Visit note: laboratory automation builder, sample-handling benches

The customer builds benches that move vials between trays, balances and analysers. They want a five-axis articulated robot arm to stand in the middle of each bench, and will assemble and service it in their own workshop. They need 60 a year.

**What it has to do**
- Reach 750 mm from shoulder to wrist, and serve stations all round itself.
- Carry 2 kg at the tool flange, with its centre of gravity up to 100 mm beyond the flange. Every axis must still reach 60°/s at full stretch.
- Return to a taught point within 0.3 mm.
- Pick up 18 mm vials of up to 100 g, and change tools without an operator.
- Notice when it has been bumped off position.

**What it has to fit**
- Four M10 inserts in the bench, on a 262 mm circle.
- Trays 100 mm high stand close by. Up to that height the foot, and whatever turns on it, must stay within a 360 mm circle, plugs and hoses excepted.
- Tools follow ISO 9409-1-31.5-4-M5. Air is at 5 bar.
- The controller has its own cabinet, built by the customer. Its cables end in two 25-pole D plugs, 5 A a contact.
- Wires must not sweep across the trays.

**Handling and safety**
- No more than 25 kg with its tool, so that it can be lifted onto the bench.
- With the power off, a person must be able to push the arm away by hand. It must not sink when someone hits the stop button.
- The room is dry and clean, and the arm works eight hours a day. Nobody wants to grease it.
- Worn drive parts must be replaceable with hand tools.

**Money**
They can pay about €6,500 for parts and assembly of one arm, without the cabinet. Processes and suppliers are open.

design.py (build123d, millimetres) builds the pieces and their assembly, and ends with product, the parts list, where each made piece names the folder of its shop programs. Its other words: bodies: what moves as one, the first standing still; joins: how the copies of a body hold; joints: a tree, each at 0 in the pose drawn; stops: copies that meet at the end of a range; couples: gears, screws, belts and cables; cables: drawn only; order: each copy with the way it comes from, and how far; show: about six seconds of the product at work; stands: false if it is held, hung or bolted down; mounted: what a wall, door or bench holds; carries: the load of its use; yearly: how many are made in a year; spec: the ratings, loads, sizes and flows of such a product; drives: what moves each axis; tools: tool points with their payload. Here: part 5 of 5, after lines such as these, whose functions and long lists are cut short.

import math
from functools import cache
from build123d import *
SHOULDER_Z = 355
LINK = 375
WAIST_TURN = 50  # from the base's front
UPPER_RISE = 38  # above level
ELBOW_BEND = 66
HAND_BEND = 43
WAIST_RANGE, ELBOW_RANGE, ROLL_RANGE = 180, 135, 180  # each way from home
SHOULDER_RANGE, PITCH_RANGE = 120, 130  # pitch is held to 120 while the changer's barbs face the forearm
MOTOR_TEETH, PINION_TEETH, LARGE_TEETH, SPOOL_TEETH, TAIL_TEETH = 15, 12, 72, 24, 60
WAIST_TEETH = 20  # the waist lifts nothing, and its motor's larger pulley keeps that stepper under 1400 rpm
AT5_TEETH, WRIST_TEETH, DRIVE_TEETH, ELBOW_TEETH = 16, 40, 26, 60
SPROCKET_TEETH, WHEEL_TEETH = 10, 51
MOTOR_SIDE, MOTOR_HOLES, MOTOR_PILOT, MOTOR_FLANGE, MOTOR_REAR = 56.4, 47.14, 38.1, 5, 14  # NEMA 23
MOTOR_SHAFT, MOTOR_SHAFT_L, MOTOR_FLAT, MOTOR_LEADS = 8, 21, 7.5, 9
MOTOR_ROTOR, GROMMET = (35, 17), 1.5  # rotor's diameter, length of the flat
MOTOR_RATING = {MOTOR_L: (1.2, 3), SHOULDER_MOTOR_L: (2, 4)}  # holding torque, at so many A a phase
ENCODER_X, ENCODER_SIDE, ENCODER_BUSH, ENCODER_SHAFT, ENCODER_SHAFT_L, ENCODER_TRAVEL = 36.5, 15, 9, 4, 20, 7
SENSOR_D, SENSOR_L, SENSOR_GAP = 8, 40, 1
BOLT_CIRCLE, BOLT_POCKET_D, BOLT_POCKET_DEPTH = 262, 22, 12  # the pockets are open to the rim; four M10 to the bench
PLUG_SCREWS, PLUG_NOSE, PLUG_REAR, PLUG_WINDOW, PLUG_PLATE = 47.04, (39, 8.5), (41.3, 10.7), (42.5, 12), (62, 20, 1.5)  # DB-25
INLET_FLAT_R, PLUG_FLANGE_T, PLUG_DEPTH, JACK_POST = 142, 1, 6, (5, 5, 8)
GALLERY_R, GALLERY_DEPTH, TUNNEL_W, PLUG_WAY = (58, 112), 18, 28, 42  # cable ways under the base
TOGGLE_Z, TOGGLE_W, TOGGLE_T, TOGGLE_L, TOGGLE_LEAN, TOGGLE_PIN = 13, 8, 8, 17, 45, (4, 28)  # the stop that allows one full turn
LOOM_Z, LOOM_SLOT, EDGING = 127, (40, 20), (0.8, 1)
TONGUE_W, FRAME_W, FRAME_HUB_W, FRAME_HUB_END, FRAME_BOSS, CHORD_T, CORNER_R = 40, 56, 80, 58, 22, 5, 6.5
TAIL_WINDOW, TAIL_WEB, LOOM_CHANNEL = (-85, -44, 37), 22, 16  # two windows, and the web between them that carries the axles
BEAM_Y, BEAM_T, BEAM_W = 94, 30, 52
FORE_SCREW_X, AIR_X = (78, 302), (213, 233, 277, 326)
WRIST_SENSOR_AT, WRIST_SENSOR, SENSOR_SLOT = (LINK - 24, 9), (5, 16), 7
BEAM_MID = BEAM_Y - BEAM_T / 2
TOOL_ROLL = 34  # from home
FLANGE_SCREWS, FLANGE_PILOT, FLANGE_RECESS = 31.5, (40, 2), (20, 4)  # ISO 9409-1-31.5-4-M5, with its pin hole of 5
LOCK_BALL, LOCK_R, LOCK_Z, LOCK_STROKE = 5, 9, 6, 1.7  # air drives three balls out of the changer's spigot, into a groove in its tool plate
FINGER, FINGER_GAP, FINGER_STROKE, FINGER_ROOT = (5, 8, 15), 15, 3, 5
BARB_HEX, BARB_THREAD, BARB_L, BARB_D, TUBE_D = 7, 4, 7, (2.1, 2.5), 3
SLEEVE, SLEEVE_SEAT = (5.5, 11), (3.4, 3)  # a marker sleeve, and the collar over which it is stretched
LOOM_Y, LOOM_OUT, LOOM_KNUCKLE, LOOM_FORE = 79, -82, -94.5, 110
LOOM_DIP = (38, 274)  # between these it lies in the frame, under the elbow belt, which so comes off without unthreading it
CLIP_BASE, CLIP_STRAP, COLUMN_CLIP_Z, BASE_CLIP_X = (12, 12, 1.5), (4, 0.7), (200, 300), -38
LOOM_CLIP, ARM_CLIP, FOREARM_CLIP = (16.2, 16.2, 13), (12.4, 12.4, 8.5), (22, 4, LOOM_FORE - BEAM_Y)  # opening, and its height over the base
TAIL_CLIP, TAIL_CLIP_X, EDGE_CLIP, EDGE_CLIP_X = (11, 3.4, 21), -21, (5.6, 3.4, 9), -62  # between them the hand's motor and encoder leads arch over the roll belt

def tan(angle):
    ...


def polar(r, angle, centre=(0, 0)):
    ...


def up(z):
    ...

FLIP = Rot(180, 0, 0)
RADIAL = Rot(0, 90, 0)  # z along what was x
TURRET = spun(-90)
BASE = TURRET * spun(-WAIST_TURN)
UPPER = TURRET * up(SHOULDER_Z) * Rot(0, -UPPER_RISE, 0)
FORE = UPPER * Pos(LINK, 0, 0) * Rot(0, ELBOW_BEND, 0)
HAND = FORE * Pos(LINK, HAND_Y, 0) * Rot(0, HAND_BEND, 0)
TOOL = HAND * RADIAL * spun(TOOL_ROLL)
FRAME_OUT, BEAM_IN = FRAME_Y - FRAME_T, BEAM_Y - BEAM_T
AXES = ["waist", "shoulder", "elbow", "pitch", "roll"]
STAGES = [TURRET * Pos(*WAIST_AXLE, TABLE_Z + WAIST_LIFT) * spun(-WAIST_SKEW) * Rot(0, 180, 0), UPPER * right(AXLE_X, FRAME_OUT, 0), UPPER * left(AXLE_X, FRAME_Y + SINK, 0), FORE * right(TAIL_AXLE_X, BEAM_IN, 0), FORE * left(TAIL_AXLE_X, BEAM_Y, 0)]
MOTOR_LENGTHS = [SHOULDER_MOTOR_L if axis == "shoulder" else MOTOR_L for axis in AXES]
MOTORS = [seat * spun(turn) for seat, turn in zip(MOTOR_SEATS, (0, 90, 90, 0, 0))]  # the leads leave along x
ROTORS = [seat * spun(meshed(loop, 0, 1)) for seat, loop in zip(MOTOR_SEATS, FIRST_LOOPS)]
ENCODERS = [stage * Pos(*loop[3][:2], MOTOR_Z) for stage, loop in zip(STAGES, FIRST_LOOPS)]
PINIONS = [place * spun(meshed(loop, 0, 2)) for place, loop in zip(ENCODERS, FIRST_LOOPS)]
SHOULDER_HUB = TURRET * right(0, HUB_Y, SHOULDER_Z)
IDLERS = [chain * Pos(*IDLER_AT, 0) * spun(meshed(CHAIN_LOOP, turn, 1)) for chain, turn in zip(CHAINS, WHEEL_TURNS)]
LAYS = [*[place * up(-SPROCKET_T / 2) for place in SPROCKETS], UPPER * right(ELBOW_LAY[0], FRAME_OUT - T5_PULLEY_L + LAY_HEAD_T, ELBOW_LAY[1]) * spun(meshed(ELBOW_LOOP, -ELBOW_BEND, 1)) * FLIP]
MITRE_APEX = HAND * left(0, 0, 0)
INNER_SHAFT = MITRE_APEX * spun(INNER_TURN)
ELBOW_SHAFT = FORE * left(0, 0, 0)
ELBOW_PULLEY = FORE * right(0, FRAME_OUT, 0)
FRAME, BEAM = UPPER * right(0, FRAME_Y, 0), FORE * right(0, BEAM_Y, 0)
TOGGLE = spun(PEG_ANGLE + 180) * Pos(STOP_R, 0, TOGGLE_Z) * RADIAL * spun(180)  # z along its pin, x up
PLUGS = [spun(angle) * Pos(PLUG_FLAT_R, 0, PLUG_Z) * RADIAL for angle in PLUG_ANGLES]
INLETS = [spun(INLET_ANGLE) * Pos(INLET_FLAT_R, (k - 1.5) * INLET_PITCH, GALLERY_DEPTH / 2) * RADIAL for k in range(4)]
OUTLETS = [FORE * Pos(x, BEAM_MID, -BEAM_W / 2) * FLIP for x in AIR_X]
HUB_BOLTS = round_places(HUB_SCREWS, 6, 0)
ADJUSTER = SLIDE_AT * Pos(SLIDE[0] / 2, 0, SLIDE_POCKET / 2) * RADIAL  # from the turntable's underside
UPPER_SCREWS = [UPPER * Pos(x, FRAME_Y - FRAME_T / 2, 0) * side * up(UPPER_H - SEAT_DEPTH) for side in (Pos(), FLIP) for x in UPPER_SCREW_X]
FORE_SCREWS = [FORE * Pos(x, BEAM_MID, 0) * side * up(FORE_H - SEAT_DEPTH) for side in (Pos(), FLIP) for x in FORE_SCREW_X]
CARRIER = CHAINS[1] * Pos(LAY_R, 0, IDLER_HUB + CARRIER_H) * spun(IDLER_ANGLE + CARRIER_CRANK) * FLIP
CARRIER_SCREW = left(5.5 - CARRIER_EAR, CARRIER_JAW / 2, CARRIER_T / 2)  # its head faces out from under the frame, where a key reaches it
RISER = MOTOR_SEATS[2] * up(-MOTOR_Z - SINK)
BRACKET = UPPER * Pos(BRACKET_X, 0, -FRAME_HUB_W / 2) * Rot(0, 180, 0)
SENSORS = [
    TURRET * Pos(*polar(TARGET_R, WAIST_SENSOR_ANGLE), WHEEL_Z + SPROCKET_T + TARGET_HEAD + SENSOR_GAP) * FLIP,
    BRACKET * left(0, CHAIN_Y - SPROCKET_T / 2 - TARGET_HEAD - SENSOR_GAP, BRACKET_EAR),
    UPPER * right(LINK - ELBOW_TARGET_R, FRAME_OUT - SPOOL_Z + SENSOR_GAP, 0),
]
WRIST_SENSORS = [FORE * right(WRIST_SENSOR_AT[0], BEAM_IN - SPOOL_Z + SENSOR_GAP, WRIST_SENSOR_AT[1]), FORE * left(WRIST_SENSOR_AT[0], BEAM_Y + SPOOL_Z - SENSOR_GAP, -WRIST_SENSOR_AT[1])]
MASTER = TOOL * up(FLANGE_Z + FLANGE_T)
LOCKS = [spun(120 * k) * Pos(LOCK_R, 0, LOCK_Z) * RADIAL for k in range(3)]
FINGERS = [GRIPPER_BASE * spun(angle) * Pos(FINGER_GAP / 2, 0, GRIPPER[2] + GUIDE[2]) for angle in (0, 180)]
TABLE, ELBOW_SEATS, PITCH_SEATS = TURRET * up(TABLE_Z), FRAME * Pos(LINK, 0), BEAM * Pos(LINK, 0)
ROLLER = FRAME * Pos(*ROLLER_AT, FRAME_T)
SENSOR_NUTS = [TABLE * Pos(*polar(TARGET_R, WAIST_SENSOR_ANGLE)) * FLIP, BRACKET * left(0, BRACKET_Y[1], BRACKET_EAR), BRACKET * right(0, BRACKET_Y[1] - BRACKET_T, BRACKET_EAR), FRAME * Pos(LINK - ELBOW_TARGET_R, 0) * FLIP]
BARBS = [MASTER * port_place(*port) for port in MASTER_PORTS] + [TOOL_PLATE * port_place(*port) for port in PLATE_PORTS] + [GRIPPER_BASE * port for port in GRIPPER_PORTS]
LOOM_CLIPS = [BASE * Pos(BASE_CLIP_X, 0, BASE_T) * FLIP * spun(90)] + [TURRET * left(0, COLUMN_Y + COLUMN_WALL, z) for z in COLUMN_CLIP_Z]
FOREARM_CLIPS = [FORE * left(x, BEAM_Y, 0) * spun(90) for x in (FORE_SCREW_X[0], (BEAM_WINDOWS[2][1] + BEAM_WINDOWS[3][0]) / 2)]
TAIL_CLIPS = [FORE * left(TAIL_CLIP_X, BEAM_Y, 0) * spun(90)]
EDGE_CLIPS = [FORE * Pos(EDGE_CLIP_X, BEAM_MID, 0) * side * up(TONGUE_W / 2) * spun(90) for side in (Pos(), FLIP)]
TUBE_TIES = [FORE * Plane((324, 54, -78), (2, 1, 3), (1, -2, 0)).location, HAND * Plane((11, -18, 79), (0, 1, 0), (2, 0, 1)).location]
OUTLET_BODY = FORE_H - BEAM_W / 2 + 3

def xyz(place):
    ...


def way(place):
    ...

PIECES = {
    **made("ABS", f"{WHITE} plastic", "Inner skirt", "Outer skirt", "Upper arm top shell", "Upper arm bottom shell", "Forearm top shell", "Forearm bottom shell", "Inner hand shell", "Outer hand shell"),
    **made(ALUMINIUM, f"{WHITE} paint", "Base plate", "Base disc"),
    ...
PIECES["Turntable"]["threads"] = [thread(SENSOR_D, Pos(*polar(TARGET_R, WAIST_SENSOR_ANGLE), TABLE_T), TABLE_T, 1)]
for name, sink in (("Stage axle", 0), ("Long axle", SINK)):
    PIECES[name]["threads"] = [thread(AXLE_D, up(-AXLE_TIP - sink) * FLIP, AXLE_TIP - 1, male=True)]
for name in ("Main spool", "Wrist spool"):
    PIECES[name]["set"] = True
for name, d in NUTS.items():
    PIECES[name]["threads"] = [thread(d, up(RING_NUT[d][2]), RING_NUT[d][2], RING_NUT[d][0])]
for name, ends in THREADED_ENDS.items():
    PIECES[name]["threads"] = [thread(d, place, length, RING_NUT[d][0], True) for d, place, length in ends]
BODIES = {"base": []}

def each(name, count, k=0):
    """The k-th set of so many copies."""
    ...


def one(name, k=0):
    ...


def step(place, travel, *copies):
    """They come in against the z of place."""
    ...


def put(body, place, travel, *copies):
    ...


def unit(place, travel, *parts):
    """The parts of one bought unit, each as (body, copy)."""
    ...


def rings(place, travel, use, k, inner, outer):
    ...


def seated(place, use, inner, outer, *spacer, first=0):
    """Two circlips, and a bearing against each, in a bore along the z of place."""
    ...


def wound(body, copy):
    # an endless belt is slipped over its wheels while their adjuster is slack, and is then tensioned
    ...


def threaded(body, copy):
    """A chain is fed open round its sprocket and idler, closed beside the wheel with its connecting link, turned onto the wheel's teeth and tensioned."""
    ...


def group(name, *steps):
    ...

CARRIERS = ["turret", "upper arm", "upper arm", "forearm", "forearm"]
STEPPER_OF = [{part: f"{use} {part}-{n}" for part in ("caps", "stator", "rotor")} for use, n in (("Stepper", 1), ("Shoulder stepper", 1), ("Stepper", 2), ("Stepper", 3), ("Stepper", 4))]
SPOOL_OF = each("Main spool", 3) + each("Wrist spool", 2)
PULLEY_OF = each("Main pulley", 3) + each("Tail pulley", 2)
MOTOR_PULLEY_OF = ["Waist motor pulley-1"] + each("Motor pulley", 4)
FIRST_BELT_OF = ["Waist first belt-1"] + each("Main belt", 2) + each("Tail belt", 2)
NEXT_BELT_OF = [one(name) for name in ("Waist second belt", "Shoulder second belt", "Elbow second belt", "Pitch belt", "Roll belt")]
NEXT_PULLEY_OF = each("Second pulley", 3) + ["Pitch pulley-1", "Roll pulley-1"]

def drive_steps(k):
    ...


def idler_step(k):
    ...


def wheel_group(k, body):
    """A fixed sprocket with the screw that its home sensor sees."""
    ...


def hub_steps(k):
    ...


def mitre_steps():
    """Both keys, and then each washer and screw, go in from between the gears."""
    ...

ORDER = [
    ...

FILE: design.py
    group(
        "turntable",
        put("turret", None, 0, "Turntable-1"),
        put("turret", FLIP, 35, "Waist hub-1"),
        put("turret", TURRET, 35, *each("Waist hub screw", len(HUB_BOLTS))),
        *seated(TURRET, "Waist", "base", "turret", "Waist spacer-1"),
        put("turret", TURRET, 20, *each("Column dowel", 2)),
        put("turret", FLIP, 30, "Stop peg-1"),
        put("turret", TURRET, 35, "Lay housing-1"),
        put("turret", TURRET, 15, *each("Housing screw", 4)),
        *seated(LAYS[0], "Waist lay", "waist lay", "turret", "Waist lay spacer-1"),
        step(FLIP, 70, "@waist lay"),
        put("waist lay", TURRET, 10, "Lay nut-1"),
        *drive_steps(0),
        put("turret", FLIP, 25, "Idler post-1"),
        put("turret", TURRET, 5, *each("Idler lock washer", 2)),
        put("turret", TURRET, 30, *each("Idler lock screw", 2)),
        put("turret", TABLE * ADJUSTER, 30, "Idler adjusting screw-1"),
        idler_step(0),
        put("turret", FLIP, 20, "Home sensor-1"),
        put("turret", FLIP, 30, "Sensor nut-1"),
    ),
    step(TURRET, 90, "@turntable"),
    put("base", BASE, 10, "Waist cap-1"),
    put("base", BASE, 15, *each("Waist cap screw", 4)),
    threaded("turret", "Waist chain-1"),
    group(
        "hand",
        put("hand", None, 0, "Hand body-1"),
        rings(MITRE_APEX, 15, "Hand", 0, "inner shaft", "hand"),
        put("hand", MITRE_APEX, 10, "Pitch shaft-1"),
        put("hand", MITRE_APEX * FLIP, 55, *each("Hand screw", 4)),
        rings(TOOL, 20, "Roll", 0, "flange", "hand"),
        put("hand", TOOL, 10, "Roll circlip-1"),
        put("flange", TOOL, 30, "Tool flange-1"),
        put("flange", TOOL * FLIP, 55, "Mitre shim-2"),
        put("flange", TOOL * FLIP, 50, "Mitre gear-2"),
        put("inner shaft", TOOL * FLIP, 45, "Mitre gear-1"),
        put("inner shaft", TOOL * FLIP, 45, "Mitre shim-1"),
        put("inner shaft", MITRE_APEX, 90, "Inner shaft-1"),
        *mitre_steps(),
        rings(MITRE_APEX, 35, "Hand", 1, "inner shaft", "hand"),
        put("hand", MITRE_APEX, 120, "Inner hand shell-1"),
        put("hand", MITRE_APEX, 10, *each("Hand shell screw", 2)),
        put("hand", MITRE_APEX * FLIP, 35, "Outer hand shell-1"),
        put("hand", MITRE_APEX * FLIP, 10, "Outer shell screw-1"),
        put("hand", MITRE_APEX * RADIAL, 8, "Pitch key-1"),
        put("hand", MITRE_APEX, 80, "Pitch pulley-1"),
        put("hand", MITRE_APEX, 12, "Sunk target screw-2"),
    ),

    group(
        "forearm",
        put("forearm", None, 0, "Forearm beam-1"),
        *seated(PITCH_SEATS, "Pitch", "hand", "forearm", "Pitch spacer-1"),
        *[put("forearm", place, 20, one(name, k)) for k, place in enumerate(WRIST_SENSORS) for name in ("Wrist sensor", "Wrist sensor lock nut")],
        put("forearm", OUTLETS[0], 20, *each("Air outlet", 4)),
        put("forearm", FOREARM_CLIPS[0], 10, *each("Forearm clip", 2)),
        step(MITRE_APEX * FLIP, 70, "@hand"),
        put("hand", MITRE_APEX, 35, "Pulley nut-2"),
        put("inner shaft", MITRE_APEX, 30, "Roll collar-1"),
        put("inner shaft", INNER_SHAFT * RADIAL, 8, "Roll key-1"),
        group("roll pulley", put("inner shaft", None, 0, "Roll pulley-1"), put("inner shaft", MITRE_APEX * FLIP, 12, "Sunk target screw-3")),
        step(MITRE_APEX, 30, "@roll pulley"),
        put("inner shaft", MITRE_APEX, 10, "Roll nut-1"),
        *drive_steps(3),
        *drive_steps(4),
        group("elbow shaft", put("forearm", None, 0, "Elbow shaft-1"), put("forearm", ELBOW_SHAFT * RADIAL, 8, "Elbow key-2")),
        step(ELBOW_SHAFT * FLIP, 45, "@elbow shaft"),
        put("forearm", ELBOW_SHAFT, 10, "Beam nut-1"),
        *[put("forearm", place, 10, copy) for place, copy in zip(TAIL_CLIPS + EDGE_CLIPS, ["Tail clip-1", *each("Edge clip", 2)])],
    ),
    group(
        "upper arm",
        put("upper arm", None, 0, "Upper arm frame-1"),
        *seated(FRAME, "Shoulder", "turret", "upper arm"),
        *seated(ELBOW_SEATS, "Elbow", "forearm", "upper arm", "Elbow spacer-1"),
        *seated(LAYS[2], "Lay", "elbow lay", "upper arm", "Elbow lay spacer-1", first=2),
        put("upper arm", FRAME, 20, *each("Arm clip", 2)),
        put("upper arm", FRAME * FLIP, 30, "Lay boss-1"),
        rings(FRAME * FLIP, 15, "Lay", 0, "shoulder lay", "upper arm"),
        put("shoulder lay", FRAME, 70, "Shoulder lay spacer-1"),
        rings(FRAME, 15, "Lay", 1, "shoulder lay", "upper arm"),
        step(LAYS[2] * FLIP, 100, "@elbow lay"),
        put("elbow lay", LAYS[2], 40, "Elbow lay collar-1"),
        *hub_steps(2),
        put("upper arm", FRAME * FLIP, 40, "Idler carrier-1"),
        put("upper arm", CARRIER * CARRIER_SCREW, 25, "Carrier screw-1"),
        put("upper arm", RISER, 10, "Motor riser-1"),
        *drive_steps(2),
        idler_step(1),
        group("shoulder lay", put("shoulder lay", None, 0, "Shoulder lay shaft-1"), put("shoulder lay", LAYS[1], 110, "Chain shim-2")),
        step(LAYS[1] * FLIP, 120, "@shoulder lay"),
        *hub_steps(1),
        *drive_steps(1),
        unit(FRAME, 10, ("upper arm", "Roller hub-1"), ("roller", "Roller tyre-1")),
        put("upper arm", FRAME, 65, "Roller bolt-1"),
        put("upper arm", FRAME * FLIP, 10, "Roller nut-1"),
        put("upper arm", BRACKET, 10, "Sensor bracket-1"),
        put("upper arm", BRACKET, 12, *each("Bracket screw", 2)),
        put("upper arm", SENSORS[1], 30, "Home sensor-2"),
        put("upper arm", SENSOR_NUTS[1], 25, "Sensor nut-2"),
        put("upper arm", SENSOR_NUTS[2], 22, "Sensor nut-3"),
        put("upper arm", SENSORS[2], 45, "Home sensor-3"),
        put("upper arm", SENSOR_NUTS[3], 10, "Sensor nut-4"),
    ),
    group(
        "arm",
        put("turret", None, 0, "Column foot-1"),
        put("turret", TURRET, 10, "Column-1"),
        wound("turret", "Slot edging-1"),
        put("turret", LOOM_CLIPS[1], 30, "Loom clip-2", "Loom clip-3"),
        group("shoulder hub", put("turret", None, 0, "Shoulder hub-1"), put("turret", SHOULDER_HUB * FLIP, 15, "Hub dowel-1"), put("turret", SHOULDER_HUB, 15, "Hub dowel-2", "Hub dowel-3")),
        step(SHOULDER_HUB, 10, "@shoulder hub"),
        put("turret", SHOULDER_HUB * FLIP, 35, *each("Shoulder hub screw", 4)),
        wheel_group(1, "turret"),
        step(SHOULDER_HUB, 90, "@shoulder sprocket"),
        *[put("turret", SHOULDER_HUB, 15, *each(name, 4)) for name in ("Sprocket lock washer", "Sprocket screw")],
        step(FRAME, 120, "@upper arm"),
        *[put("turret", FRAME, 15, nut) for nut in each("Shoulder nut", 2)],
        threaded("upper arm", "Shoulder chain-1"),
        step(ELBOW_SHAFT, 90, "@forearm"),
        put("forearm", ELBOW_SHAFT * RADIAL, 8, "Elbow key-1"),
        group("elbow pulley", put("forearm", None, 0, "Elbow pulley-1"), put("forearm", ELBOW_SHAFT, 12, "Sunk target screw-1")),
        step(ELBOW_PULLEY, 30, "@elbow pulley"),
        put("forearm", ELBOW_PULLEY, 10, "Pulley nut-1"),
        wound("upper arm", "Elbow belt-1"),
        put("upper arm", UPPER * FLIP, 110, "Upper arm bottom shell-1"),
        put("upper arm", UPPER, 110, "Upper arm top shell-1"),
        put("forearm", FORE * FLIP, 80, "Forearm bottom shell-1"),
        put("forearm", FORE, 80, "Forearm top shell-1"),
        *[put("upper arm" if k < 2 else "forearm", place, 12, *each(name, 2, k)) for k, place in enumerate((UPPER_SCREWS + FORE_SCREWS)[::2]) for name in ("Shell spring washer", "Shell screw")],
        put("forearm", OUTLETS[0], 12, *[one(f"{colour} sleeve") for colour in ("Orange", "Blue", "Green", "Red")]),
    ),
    step(TURRET, 60, "@arm"),
    put("turret", TURRET, 30, *each("Column screw", 4)),
    put("turret", SHOULDER_HUB * FLIP, 40, "Column cover-1"),
    *[put("turret", place, 10, *each(name, 4, k)) for k, place in enumerate((SHOULDER_HUB * FLIP, TURRET)) for name in ("Column cover lock washer", "Column cover screw")],
    put("turret", SHOULDER_HUB, 150, "Inner skirt-1"),
    put("turret", SHOULDER_HUB * FLIP, 110, "Outer skirt-1"),
    *[put("turret", TURRET, 65, *each(name, 4)) for name in ("Skirt spring washer", "Skirt screw")],
    put("flange", TOOL, 10, "Changer master-1", *each("Changer ball", 3)),
    put("flange", TOOL, 35, *each("Changer screw", 4)),
    group(
        "gripper",
        unit(None, 0, ("flange", "Gripper body-1"), ("flange", "Gripper guide-1"), ("first finger", "Gripper finger-1"), ("second finger", "Gripper finger-2")),
        group("adapter", put("flange", None, 0, "Gripper adapter-1"), put("flange", TOOL, 15, "Adapter dowel-1", "Adapter diamond pin-1")),
        step(TOOL * FLIP, 5, "@adapter"),
        put("flange", TOOL * FLIP, 15, *each("Gripper screw", 2)),
        put("flange", TOOL * FLIP, 5, "Changer tool plate-1"),
        put("flange", TOOL, 70, *each("Adapter screw", 4)),
    ),
    {**step(TOOL, 15, "@gripper"), "aside": {one("Changer ball", k): [-LOCK_STROKE * c for c in way(TOOL * lock)] for k, lock in enumerate(LOCKS)}},
    *[put("flange", place, 8, one("Hose barb", k)) for k, place in enumerate(BARBS)],
    *[{**put(body, None, 0, one("Tube tie", k)), "in_place": "tied"} for k, body in enumerate(("forearm", "hand"))],
]
BEARING_SEATS = {
    "Waist": ["Waist hub-1"] * 2, "Shoulder": ["Upper arm frame-1"] * 2, "Elbow": ["Upper arm frame-1"] * 2, "Pitch": ["Forearm beam-1"] * 2,
    "Hand": ["Hand body-1", "Pitch shaft-1"], "Roll": ["Hand body-1"],
    "Waist lay": ["Lay housing-1"] * 2, "Lay": ["Lay boss-1"] + ["Upper arm frame-1"] * 3,
    "Spool": [seat for pair in zip(SPOOL_OF, PULLEY_OF) for seat in pair],
}
# Besides these, threadlocker holds every ring nut, thin nut, set screw, mitre screw and sunk target screw
JOINS = [
    ["Hazard tape-1", "Base plate-1", "glue"], ["Toggle pin-1", "Base plate-1", "press"], ["Stop peg-1", "Turntable-1", "press"],
    ["Column-1", "Column foot-1", "weld"], ["Lay boss-1", "Upper arm frame-1", "press"], ["Idler carrier-1", "Lay boss-1", "clamp"],
    *[[ring, seat, "press"] for use, seats in BEARING_SEATS.items() for ring, seat in zip(each(f"{use} bearing outer ring", len(seats)), seats)],
    *[[pin, seat, "press"] for use, count, seat in (("Post", 2, "Base plate-1"), ("Column", 2, "Turntable-1"), ("Hub", 3, "Shoulder hub-1")) for pin in each(f"{use} dowel", count)],
    *[[pin, "Gripper adapter-1", "press"] for pin in ("Adapter dowel-1", "Adapter diamond pin-1")],
    *[[one("Encoder pinion", k), one("Encoder shaft", k), "glue"] for k in range(len(AXES))],
    *[[pulley, small, "press"] for pulley, small in zip(PULLEY_OF, SPOOL_OF)],
    *[[small, one("Spool flange", k), "stake"] for k, small in enumerate(SPOOL_OF)],
    *[[clip, seat, "glue"] for clip, seat in zip(each("Loom clip", 3), ["Base disc-1", "Column-1", "Column-1"])],
    *[[clip, seat, "glue"] for use, count, seat in (("Arm", 2, "Upper arm frame-1"), ("Forearm", 2, "Forearm beam-1"), ("Tail", 1, "Forearm beam-1"), ("Edge", 2, "Forearm beam-1")) for clip in each(f"{use} clip", count)],
    *[[one(f"{colour} sleeve"), one("Air outlet", k), "press"] for k, colour in enumerate(("Orange", "Blue", "Green", "Red"))],
]


# Joints and drives
def hinge(name, on, place, moves=None, **more):
    return {"name": name, "type": "hinge", "on": on, "moves": moves or name, "at": xyz(place), "axis": way(place), **more}


def about(home, reach):
    return [-reach - home, reach - home]


def belted(follower, wheel, driver, pulley, band, **more):
    return {"follows": follower, "drive": driver, "between": [wheel, pulley], "belt": band, **more}


JOINTS = [
    hinge("waist", "base", TURRET, "turret", range=about(WAIST_TURN, WAIST_RANGE)),
    hinge("shoulder", "turret", FRAME, "upper arm", range=about(UPPER_RISE - 90, SHOULDER_RANGE)),
    hinge("elbow", "upper arm", ELBOW_SEATS, "forearm", range=about(-ELBOW_BEND, ELBOW_RANGE)),
    hinge("pitch", "forearm", PITCH_SEATS, "hand", range=about(-HAND_BEND, PITCH_RANGE)),
    hinge("roll", "hand", TOOL, "flange", range=about(TOOL_ROLL, ROLL_RANGE)),
    hinge("inner shaft", "hand", MITRE_APEX),
    hinge("toggle", "base", BASE * TOGGLE, range=[0, 2 * TOGGLE_LEAN]),  # the peg tips it over, and stops on it 0.8 degrees past each end of the waist's range
    hinge("roller", "upper arm", ROLLER),
    *[hinge(f"{axis} {part}", link, place) for part, places in (("motor", ROTORS), ("encoder", PINIONS), ("pair", STAGES), ("lay", LAYS), ("idler", IDLERS)) for axis, link, place in zip(AXES, CARRIERS, places)],
    *[{**hinge(name, "flange", place * RADIAL, range=[0, FINGER_STROKE]), "type": "slide"} for name, place in zip(("first finger", "second finger"), FINGERS)],
]
NEXT_JOINT_OF = [f"{axis} lay" for axis in AXES[:3]] + ["pitch", "inner shaft"]
COUPLES = [
    *[belted(f"{axis} lay", one(f"{axis.capitalize()} lay shaft"), axis, one("Large sprocket", k), one(f"{axis.capitalize()} chain"), crossed=True) for k, axis in enumerate(AXES[:2])],
    *[belted(f"{axis} idler", one("Idler wheel", k), f"{axis} lay", one(f"{axis.capitalize()} lay shaft"), one(f"{axis.capitalize()} chain"), crossed=True) for k, axis in enumerate(AXES[:2])],
    belted("roller", "Roller tyre-1", "elbow lay", "Elbow drive pulley-1", "Elbow belt-1", crossed=True),
    belted("elbow lay", "Elbow drive pulley-1", "elbow", "Elbow pulley-1", "Elbow belt-1"),
    {"follows": "inner shaft", "drive": "roll", "ratio": -1, "between": each("Mitre gear", 2)},
    # The roll belt turns by the sum of pitch and roll, so both of the hand's motors run for pitch; a couple has one driver
    *[belted(f"{axis} pair", SPOOL_OF[k], NEXT_JOINT_OF[k], NEXT_PULLEY_OF[k], NEXT_BELT_OF[k]) for k, axis in enumerate(AXES)],
    *[belted(f"{axis} {part}", wheel, f"{axis} pair", PULLEY_OF[k], FIRST_BELT_OF[k]) for k, axis in enumerate(AXES) for part, wheel in (("motor", MOTOR_PULLEY_OF[k]), ("encoder", one("Encoder pinion", k)))],
]

# A tenth is lost in the belts. A stepper has its holding torque when it starts, three quarters of it at 400 rpm, the hand's top speed,
# and half of it at 900 rpm; so the three main axes reach their top speeds with a light load only
MAIN_GEARING = [(WAIST_TEETH, WHEEL_TEETH / SPROCKET_TEETH), (MOTOR_TEETH, WHEEL_TEETH / SPROCKET_TEETH), (MOTOR_TEETH, ELBOW_TEETH / DRIVE_TEETH)]  # motor pulley, last stage
RATIOS = [LARGE_TEETH / teeth * LARGE_TEETH / SPOOL_TEETH * last for teeth, last in MAIN_GEARING] + [TAIL_TEETH / MOTOR_TEETH * WRIST_TEETH / AT5_TEETH] * 2
# At the shoulder's peak its chain pulls 1.44 kN of 2.15, and its second belt 565 N of the 640 that eight teeth in mesh bear.
SPEEDS, AMPS = [150, 120, 180, 220, 220], [3, 3, 3, 2, 2]
PEAKS = [round(0.9 * MOTOR_RATING[length][0] * amps / MOTOR_RATING[length][1] * ratio, 1) for length, amps, ratio in zip(MOTOR_LENGTHS, AMPS, RATIOS)]
RATINGS = [round(peak / 2, 1) for peak in PEAKS[:3]] + [5, 5]
DRIVES = [
    *[{"joint": axis, "by": [STEPPER_OF[k]["stator"], STEPPER_OF[k]["rotor"]], "rated": RATINGS[k], "peak": PEAKS[k], "speed": SPEEDS[k], "brake": False, **({"with": "pitch"} if axis == "roll" else {})} for k, axis in enumerate(AXES)],
    *[{"joint": name, "by": ["Gripper body-1", one("Gripper finger", k)], "rated": 34, "peak": 45, "speed": 50} for k, name in enumerate(("first finger", "second finger"))],
]


# Electrics; the controller stands in its own cabinet with the mains, its fuses and its earth.
# Stop button and emergency loop, on a two-channel safety relay (stop category 1):
#     its instant contacts make the controller ramp every axis down, in 0.5 s at most, to the full step at which both windings are positive;
#     after 0.6 s, whatever the controller does, its delayed contacts drop two contactors, which cut the 36 V and part all five motors from their drives.
#   Holding supply, 6 V 26 A, with a battery that lasts 15 minutes: the contactors' resting contacts put each winding on it, through a resistor that sets
#     its drive's current. Direct current can't turn a stepper, and holds it with its peak torque: 99 N m at the shoulder and 36 at the elbow, against 39 and 12.
#   Loss of the mains: the drives' capacitors carry the same ramp, and the battery then holds the arm. It is parked before it is switched off.
#   Motor connector: five two-phase chopper drives on 36 V. Pins 1-4, 5-8 and 9-12 give waist, shoulder and elbow 3 A a phase,
#     pins 14-17 and 18-21 give pitch and roll 2 A; four twisted ETFE wires of 0.34 mm2 to each stepper; 5 A a contact.
#   Signal connector: 12 V 50 mA on pins 18 and 17 for the five home sensors, which answer on pins 1-5, one lead of 3 x 0.08 mm2 each;
#     5 V 130 mA on pins 20 and 19 for the five encoders, which answer on pins 6-15, one lead of 4 x 0.08 mm2 each.
#   Air at 5 bar from valves outside the arm: two lines lock and free the tool changer, and two pass through it to open and close the gripper.
#   The arm has no brake, fan or board; the motors' heat goes through their plates into turntable, frame and beam.
#   The loom lies on each axis, and twists there between its clips
#   It wears a braided sleeve in the three hollow shafts, and each lead has a keyed plug beside its unit; neither is drawn
MOTOR_LEAD, SIGNAL_LEAD, LOOM_BEND = 3.2, 2.2, 16.5
ARCH = (-41, 123)  # where the leads cross the roll belt, 8 clear of its edge
LOOM_RINGS = (3.2, 4.8, 6.4)  # where leads lie round the loom's middle
LOOM_IN = FRAME_OUT + LOOM_CHANNEL - ARM_CLIP[2]
FRAMES = {"base": BASE, "turret": TURRET, "upper arm": UPPER, "forearm": FORE, "hand": HAND}


def via(body, *points, bend=0):
    return [(body, (FRAMES[body] * Pos(*point)).position, bend) for point in points]


def onto(body, place, run):
    """The last two points of a lead that meets place against its z."""
    return [(body, (place * up(z)).position, 0) for z in (run, 0)]


def drawn(d, finish, through):
    return {"d": d, "finish": finish, "through": [[body, [round(c, 2) for c in at], [round(c, 4) for c in ahead.normalized()]] for body, at, ahead in through]}


def cable(d, finish, corners):
    """Straight between its corners, and round at each."""
    through = []
    for (_, before, _), (body, at, radius), (_, after, _) in zip(corners, corners[1:], corners[2:]):
        a, b = (at - before).normalized(), (after - at).normalized()
        cut = (radius or 3.2 * d) * tan(a.get_angle(b) / 2)
        through += [(body, at - a * cut, a), (body, at + b * cut, b)] if cut > 1 else [(body, at, (a + b).normalized())]
    return drawn(d, finish, [(*corners[0][:2], corners[1][1] - corners[0][1]), *through, (*corners[-1][:2], corners[-1][1] - corners[-2][1])])


LOOM = (
    via("base", (-100, 0, GALLERY_DEPTH / 2), (-80, 0, GALLERY_DEPTH / 2), (0, 0, GALLERY_DEPTH / 2))
    + via("turret", (0, 0, LOOM_Z), (0, LOOM_Y, LOOM_Z), (0, LOOM_Y, SHOULDER_Z))
    + via("upper arm", (0, LOOM_OUT, 0), (LOOM_DIP[0], LOOM_OUT, 0), (LOOM_DIP[0] + LOOM_IN - LOOM_OUT, LOOM_IN, 0))
    + via("upper arm", (LOOM_DIP[1], LOOM_IN, 0), (LOOM_DIP[1] + LOOM_IN - LOOM_KNUCKLE, LOOM_KNUCKLE, 0), (LINK, LOOM_KNUCKLE, 0))
    + via("forearm", (0, LOOM_FORE, 0), (LINK, LOOM_FORE, 0))
)
AT_WAIST, AT_SHOULDER, AT_WINDOW, AT_KNUCKLE, AT_ELBOW = 3, 6, 8, 9, 12  # the corners at which leads leave the loom


def in_loom(ring, angle, leaves):
    """A lead's corners in the loom; the last is on the line of the run that it leaves."""
    offset, corners = (BASE * Pos(0, *polar(ring, angle))).position, []
    for k in range(1, leaves + 1):
        body, at, _ = LOOM[k]
        a, b = (at - LOOM[k - 1][1]).normalized(), (LOOM[k + 1][1] - at).normalized()
        shift = offset if k == leaves else offset - a * (offset.dot(a + b) / a.dot(a + b))
        inward = offset.dot((b - a * a.dot(b)).normalized()) if 1 < k < leaves else None
        corners.append((body, at + shift, 0 if inward is None else LOOM_BEND - 2.5 * (k > AT_KNUCKLE) - inward))
        offset = shift - b * shift.dot(b)
    return corners


def from_plug(k, across):
    return onto("base", BASE * PLUGS[k] * Pos(0, across, PLUG_PLATE[2] - PLUG_DEPTH) * FLIP, 28)[::-1]


def motor_lead(k, ring, angle, leaves, *points):
    end = onto(CARRIERS[k], MOTORS[k] * Pos(MOTOR_SIDE / 2 + GROMMET, 0, MOTOR_LEADS - MOTOR_LENGTHS[k]) * RADIAL, (14, 27, 27, 30, 30)[k])
    return cable(MOTOR_LEAD, "black rubber", from_plug(0, (k - 2) * 6) + in_loom(ring, angle, leaves) + via(CARRIERS[k], *points) + end)


def encoder_lead(k, ring, angle, leaves, *points):
    end = onto(CARRIERS[k], ENCODERS[k] * FLIP * up(ENCODER_SIDE), 16)
    return cable(SIGNAL_LEAD, "grey rubber", from_plug(1, 1.5 + 3 * k) + in_loom(ring, angle, leaves) + via(CARRIERS[k], *points) + end)


def sensor_lead(k, ring, angle, leaves, *points):
    end = onto(CARRIERS[k], (SENSORS + WRIST_SENSORS)[k] * FLIP * up(SENSOR_L if k < 3 else WRIST_SENSOR[1]), (19, 45, 13, 9, 9)[k])
    return cable(SIGNAL_LEAD, "dark grey rubber", from_plug(1, -1.5 - 3 * k) + in_loom(ring, angle, leaves) + via(CARRIERS[k], *points) + end)


def arch(d, side):
    """A motor's or encoder's lead: back along the roll belt's middle through the tail clip, high over the belt's edge, and down through the clip on that edge of the beam."""
    lane = MOTOR_LEAD / 2 if d == MOTOR_LEAD else MOTOR_LEAD + d / 2
    (x, crown), held, edge = ARCH, BEAM_Y + TAIL_CLIP[2], side * (TONGUE_W / 2 + EDGE_CLIP[2])
    low = BEAM_MID + EDGE_CLIP[0] / 2 - lane
    return [(TAIL_CLIP_X + CLIP_STRAP[0] + 1, held, side * lane), (x + lane, held, side * lane), (x + lane, crown, edge), (x + lane, low, edge), (EDGE_CLIP_X - 2 * CLIP_STRAP[0], low, edge)]


def air_line(k, angle):
    """From an inlet in the base to its union under the forearm."""
    start, lane = onto("base", BASE * INLETS[k] * FLIP * up(BARB_THREAD + 2), 29 + 6 * k)[::-1], 3.2 * (k - 1.5)
    along = via("forearm", (30, LOOM_FORE, lane), (AIR_X[k], LOOM_FORE, lane))
    end = onto("forearm", OUTLETS[k] * FLIP * up(BARB_THREAD + 2), 24)
    return cable(TUBE_D, PALE, start + via("base", (*polar(98 - 4 * k, 212), GALLERY_DEPTH / 2)) + in_loom(LOOM_RINGS[0], angle, AT_ELBOW) + along + end)


def hose(start, points, end):
    """A tube that hangs free, in one sweep from the barb at start to the barb at end; each is a body, the barb's root and the straight length there."""
    corners = [onto(*start)[0], *points, onto(*end)[0]]
    ways = [(at - before).normalized() + (after - at).normalized() for (_, before, _), (_, at, _), (_, after, _) in zip(corners, corners[1:], corners[2:])]
    corners, ways = [onto(*start)[1], *corners, onto(*end)[1]], [start[1].z_axis.direction] * 2 + ways + [-end[1].z_axis.direction] * 2
    return drawn(TUBE_D, PALE, [(body, at, way) for (body, at, _), way in zip(corners, ways)])


def tool_tube(k, sag, *loop):
    """From its union, behind the hand and over it, to the tool changer."""
    lane = TUBE_D * (k - 1.5)
    first, second = ([(body, (tie * Pos(lane, 0, z)).position, 0) for z in (-TUBE_D, 0, TUBE_D)] for body, tie in zip(("forearm", "hand"), TUBE_TIES))  # straight through each tie
    bundle = [*first, *via("forearm", (338 + lane, -20, -38)), *via("hand", (-27, lane - 38, 14), (-17, lane - 25, 55)), *second]
    return hose(("forearm", OUTLETS[k] * up(OUTLET_BODY + SLEEVE_SEAT[1]), SLEEVE[1] - SLEEVE_SEAT[1]), via("forearm", *sag) + bundle + via("hand", *loop), ("flange", BARBS[k] * up(3), BARB_L))


def gripper_tube(k, *points):
    """From the changer's tool plate round to the gripper."""
    return hose(("flange", BARBS[4 + k] * up(3), BARB_L), [("flange", at, 0) for _, at, _ in via("hand", *points)], ("flange", BARBS[7 - k] * up(3), BARB_L))


PALE, (INNER, MIDDLE, OUTER) = "#dfe8df rubber", LOOM_RINGS
CABLES = [
    motor_lead(0, OUTER, 0, AT_WAIST, (-29, 25, 121), (-44, 45, 111)),
    encoder_lead(0, OUTER, 60, AT_WAIST, (-32, 20, 117), (-50, 45, 108.5), (-49, 88, 108.5)),
    sensor_lead(0, OUTER, 180, AT_WAIST, (26, -22, 121)),
    motor_lead(1, OUTER, 240, AT_WINDOW, (74, -14, 12), (20, -12, 66), (-25, -36, 88), (-105, -36, 88)),
    encoder_lead(1, OUTER, 300, AT_WINDOW, (66, -17, 12), (15, -16, 62), (-30, -32, 84), (-119, -32, 84)),
    sensor_lead(1, OUTER, 120, AT_SHOULDER, (14, -81, -36)),
    motor_lead(2, 0, 0, AT_SHOULDER, (-8, -80, -72), (-25, -38, -88), (-105, -38, -88)),
    encoder_lead(2, MIDDLE, 30, AT_SHOULDER, (-13, -80, -68), (-30, -44, -84), (-119, -44, -84)),
    sensor_lead(2, MIDDLE, 90, AT_KNUCKLE, (316, -40, 0), (320, -3, 0)),
    motor_lead(3, INNER, 60, AT_ELBOW, *arch(MOTOR_LEAD, 1)),
    encoder_lead(3, MIDDLE, 150, AT_ELBOW, *arch(SIGNAL_LEAD, 1)),
    sensor_lead(3, MIDDLE, 210, AT_ELBOW, (30, LOOM_FORE, 9), (300, LOOM_FORE, 9), (325, 88, 9)),
    motor_lead(4, INNER, 0, AT_ELBOW, *arch(MOTOR_LEAD, -1), (-82, 75, -34)),
    encoder_lead(4, MIDDLE, 330, AT_ELBOW, *arch(SIGNAL_LEAD, -1), (-82, 76, -27)),
    sensor_lead(4, MIDDLE, 270, AT_ELBOW, (30, LOOM_FORE, -9), (318, LOOM_FORE, -9), (318, 70, -9)),
    *[air_line(k, 120 + 60 * k) for k in range(4)],
    tool_tube(0, [(228, 78, -84), (278, 74, -102)], (36, -22, 72), (48, -19, 54)),
    tool_tube(1, [(243, 79, -78), (284, 76, -94)], (36, -32, 70), (49, -39, 44)),
    tool_tube(2, [(283, 79, -74), (305, 74, -84)], (38, -15, 104), (73, -18, 113), (83, -26, 88), (66, -22, 58)),
    tool_tube(3, [(324, 72, -69)], (40, -22, 96), (76, -32, 97), (91, -42, 70), (70, -42, 42)),
    gripper_tube(0, (78, -50, -10), (100, -48, -32), (118, -18, -50), (119, 16, -48), (117, 22, -35)),
    gripper_tube(1, (77, -24, -43), (92, -12, -56), (104, 14, -52), (106, 22, -36)),
]

product = {
    "name": "Five-axis bench robot arm, 750 mm reach",
    "yearly": 60,
    "pieces": PIECES,
    "bodies": BODIES,
    "joins": JOINS,
    "joints": JOINTS,
    "stops": [{"joint": name, "at": at, "between": [one("Gripper finger", k), "Gripper guide-1"]} for k, name in enumerate(("first finger", "second finger")) for at in (0, FINGER_STROKE)]
    + [{"joint": "toggle", "at": at, "between": ["Stop toggle-1", "Base plate-1"]} for at in (0, 2 * TOGGLE_LEAN)],
    "couples": COUPLES,
    "drives": DRIVES,
    "tools": [{"on": "Tool flange-1", "at": xyz(MASTER), "payload_kg": 2}],
    "cables": CABLES,
    "order": ORDER,
    "show": [
        {"move": {"first finger": FINGER_STROKE, "second finger": FINGER_STROKE, "shoulder": -12, "elbow": -14, "pitch": 7}, "seconds": 1},
        {"move": {"first finger": 0, "second finger": 0}, "seconds": 0.4},
        {"move": {"shoulder": 35, "elbow": -25, "pitch": -29}, "seconds": 1},
        {"move": {"waist": -190, "roll": -190}, "seconds": 1.8},
        {"move": {"shoulder": 5, "elbow": -35, "pitch": 11}, "seconds": 0.9},
        {"move": {"first finger": FINGER_STROKE, "second finger": FINGER_STROKE}, "seconds": 0.4},
        {"move": {"waist": 0, "shoulder": 0, "elbow": 0, "pitch": 0, "roll": 0, "first finger": 0, "second finger": 0}, "seconds": 1.8},
    ],
    "carries": [{"on": ["Tool flange-1"], "newtons": 30}],
    "stands": False,
    "mounted": ["Base plate-1"],
    "spec": {"grams": 22400, "mates": [["Base plate-1", f"PCD {BOLT_CIRCLE}"], ["Tool flange-1", f"PCD {FLANGE_SCREWS}"]]},
}
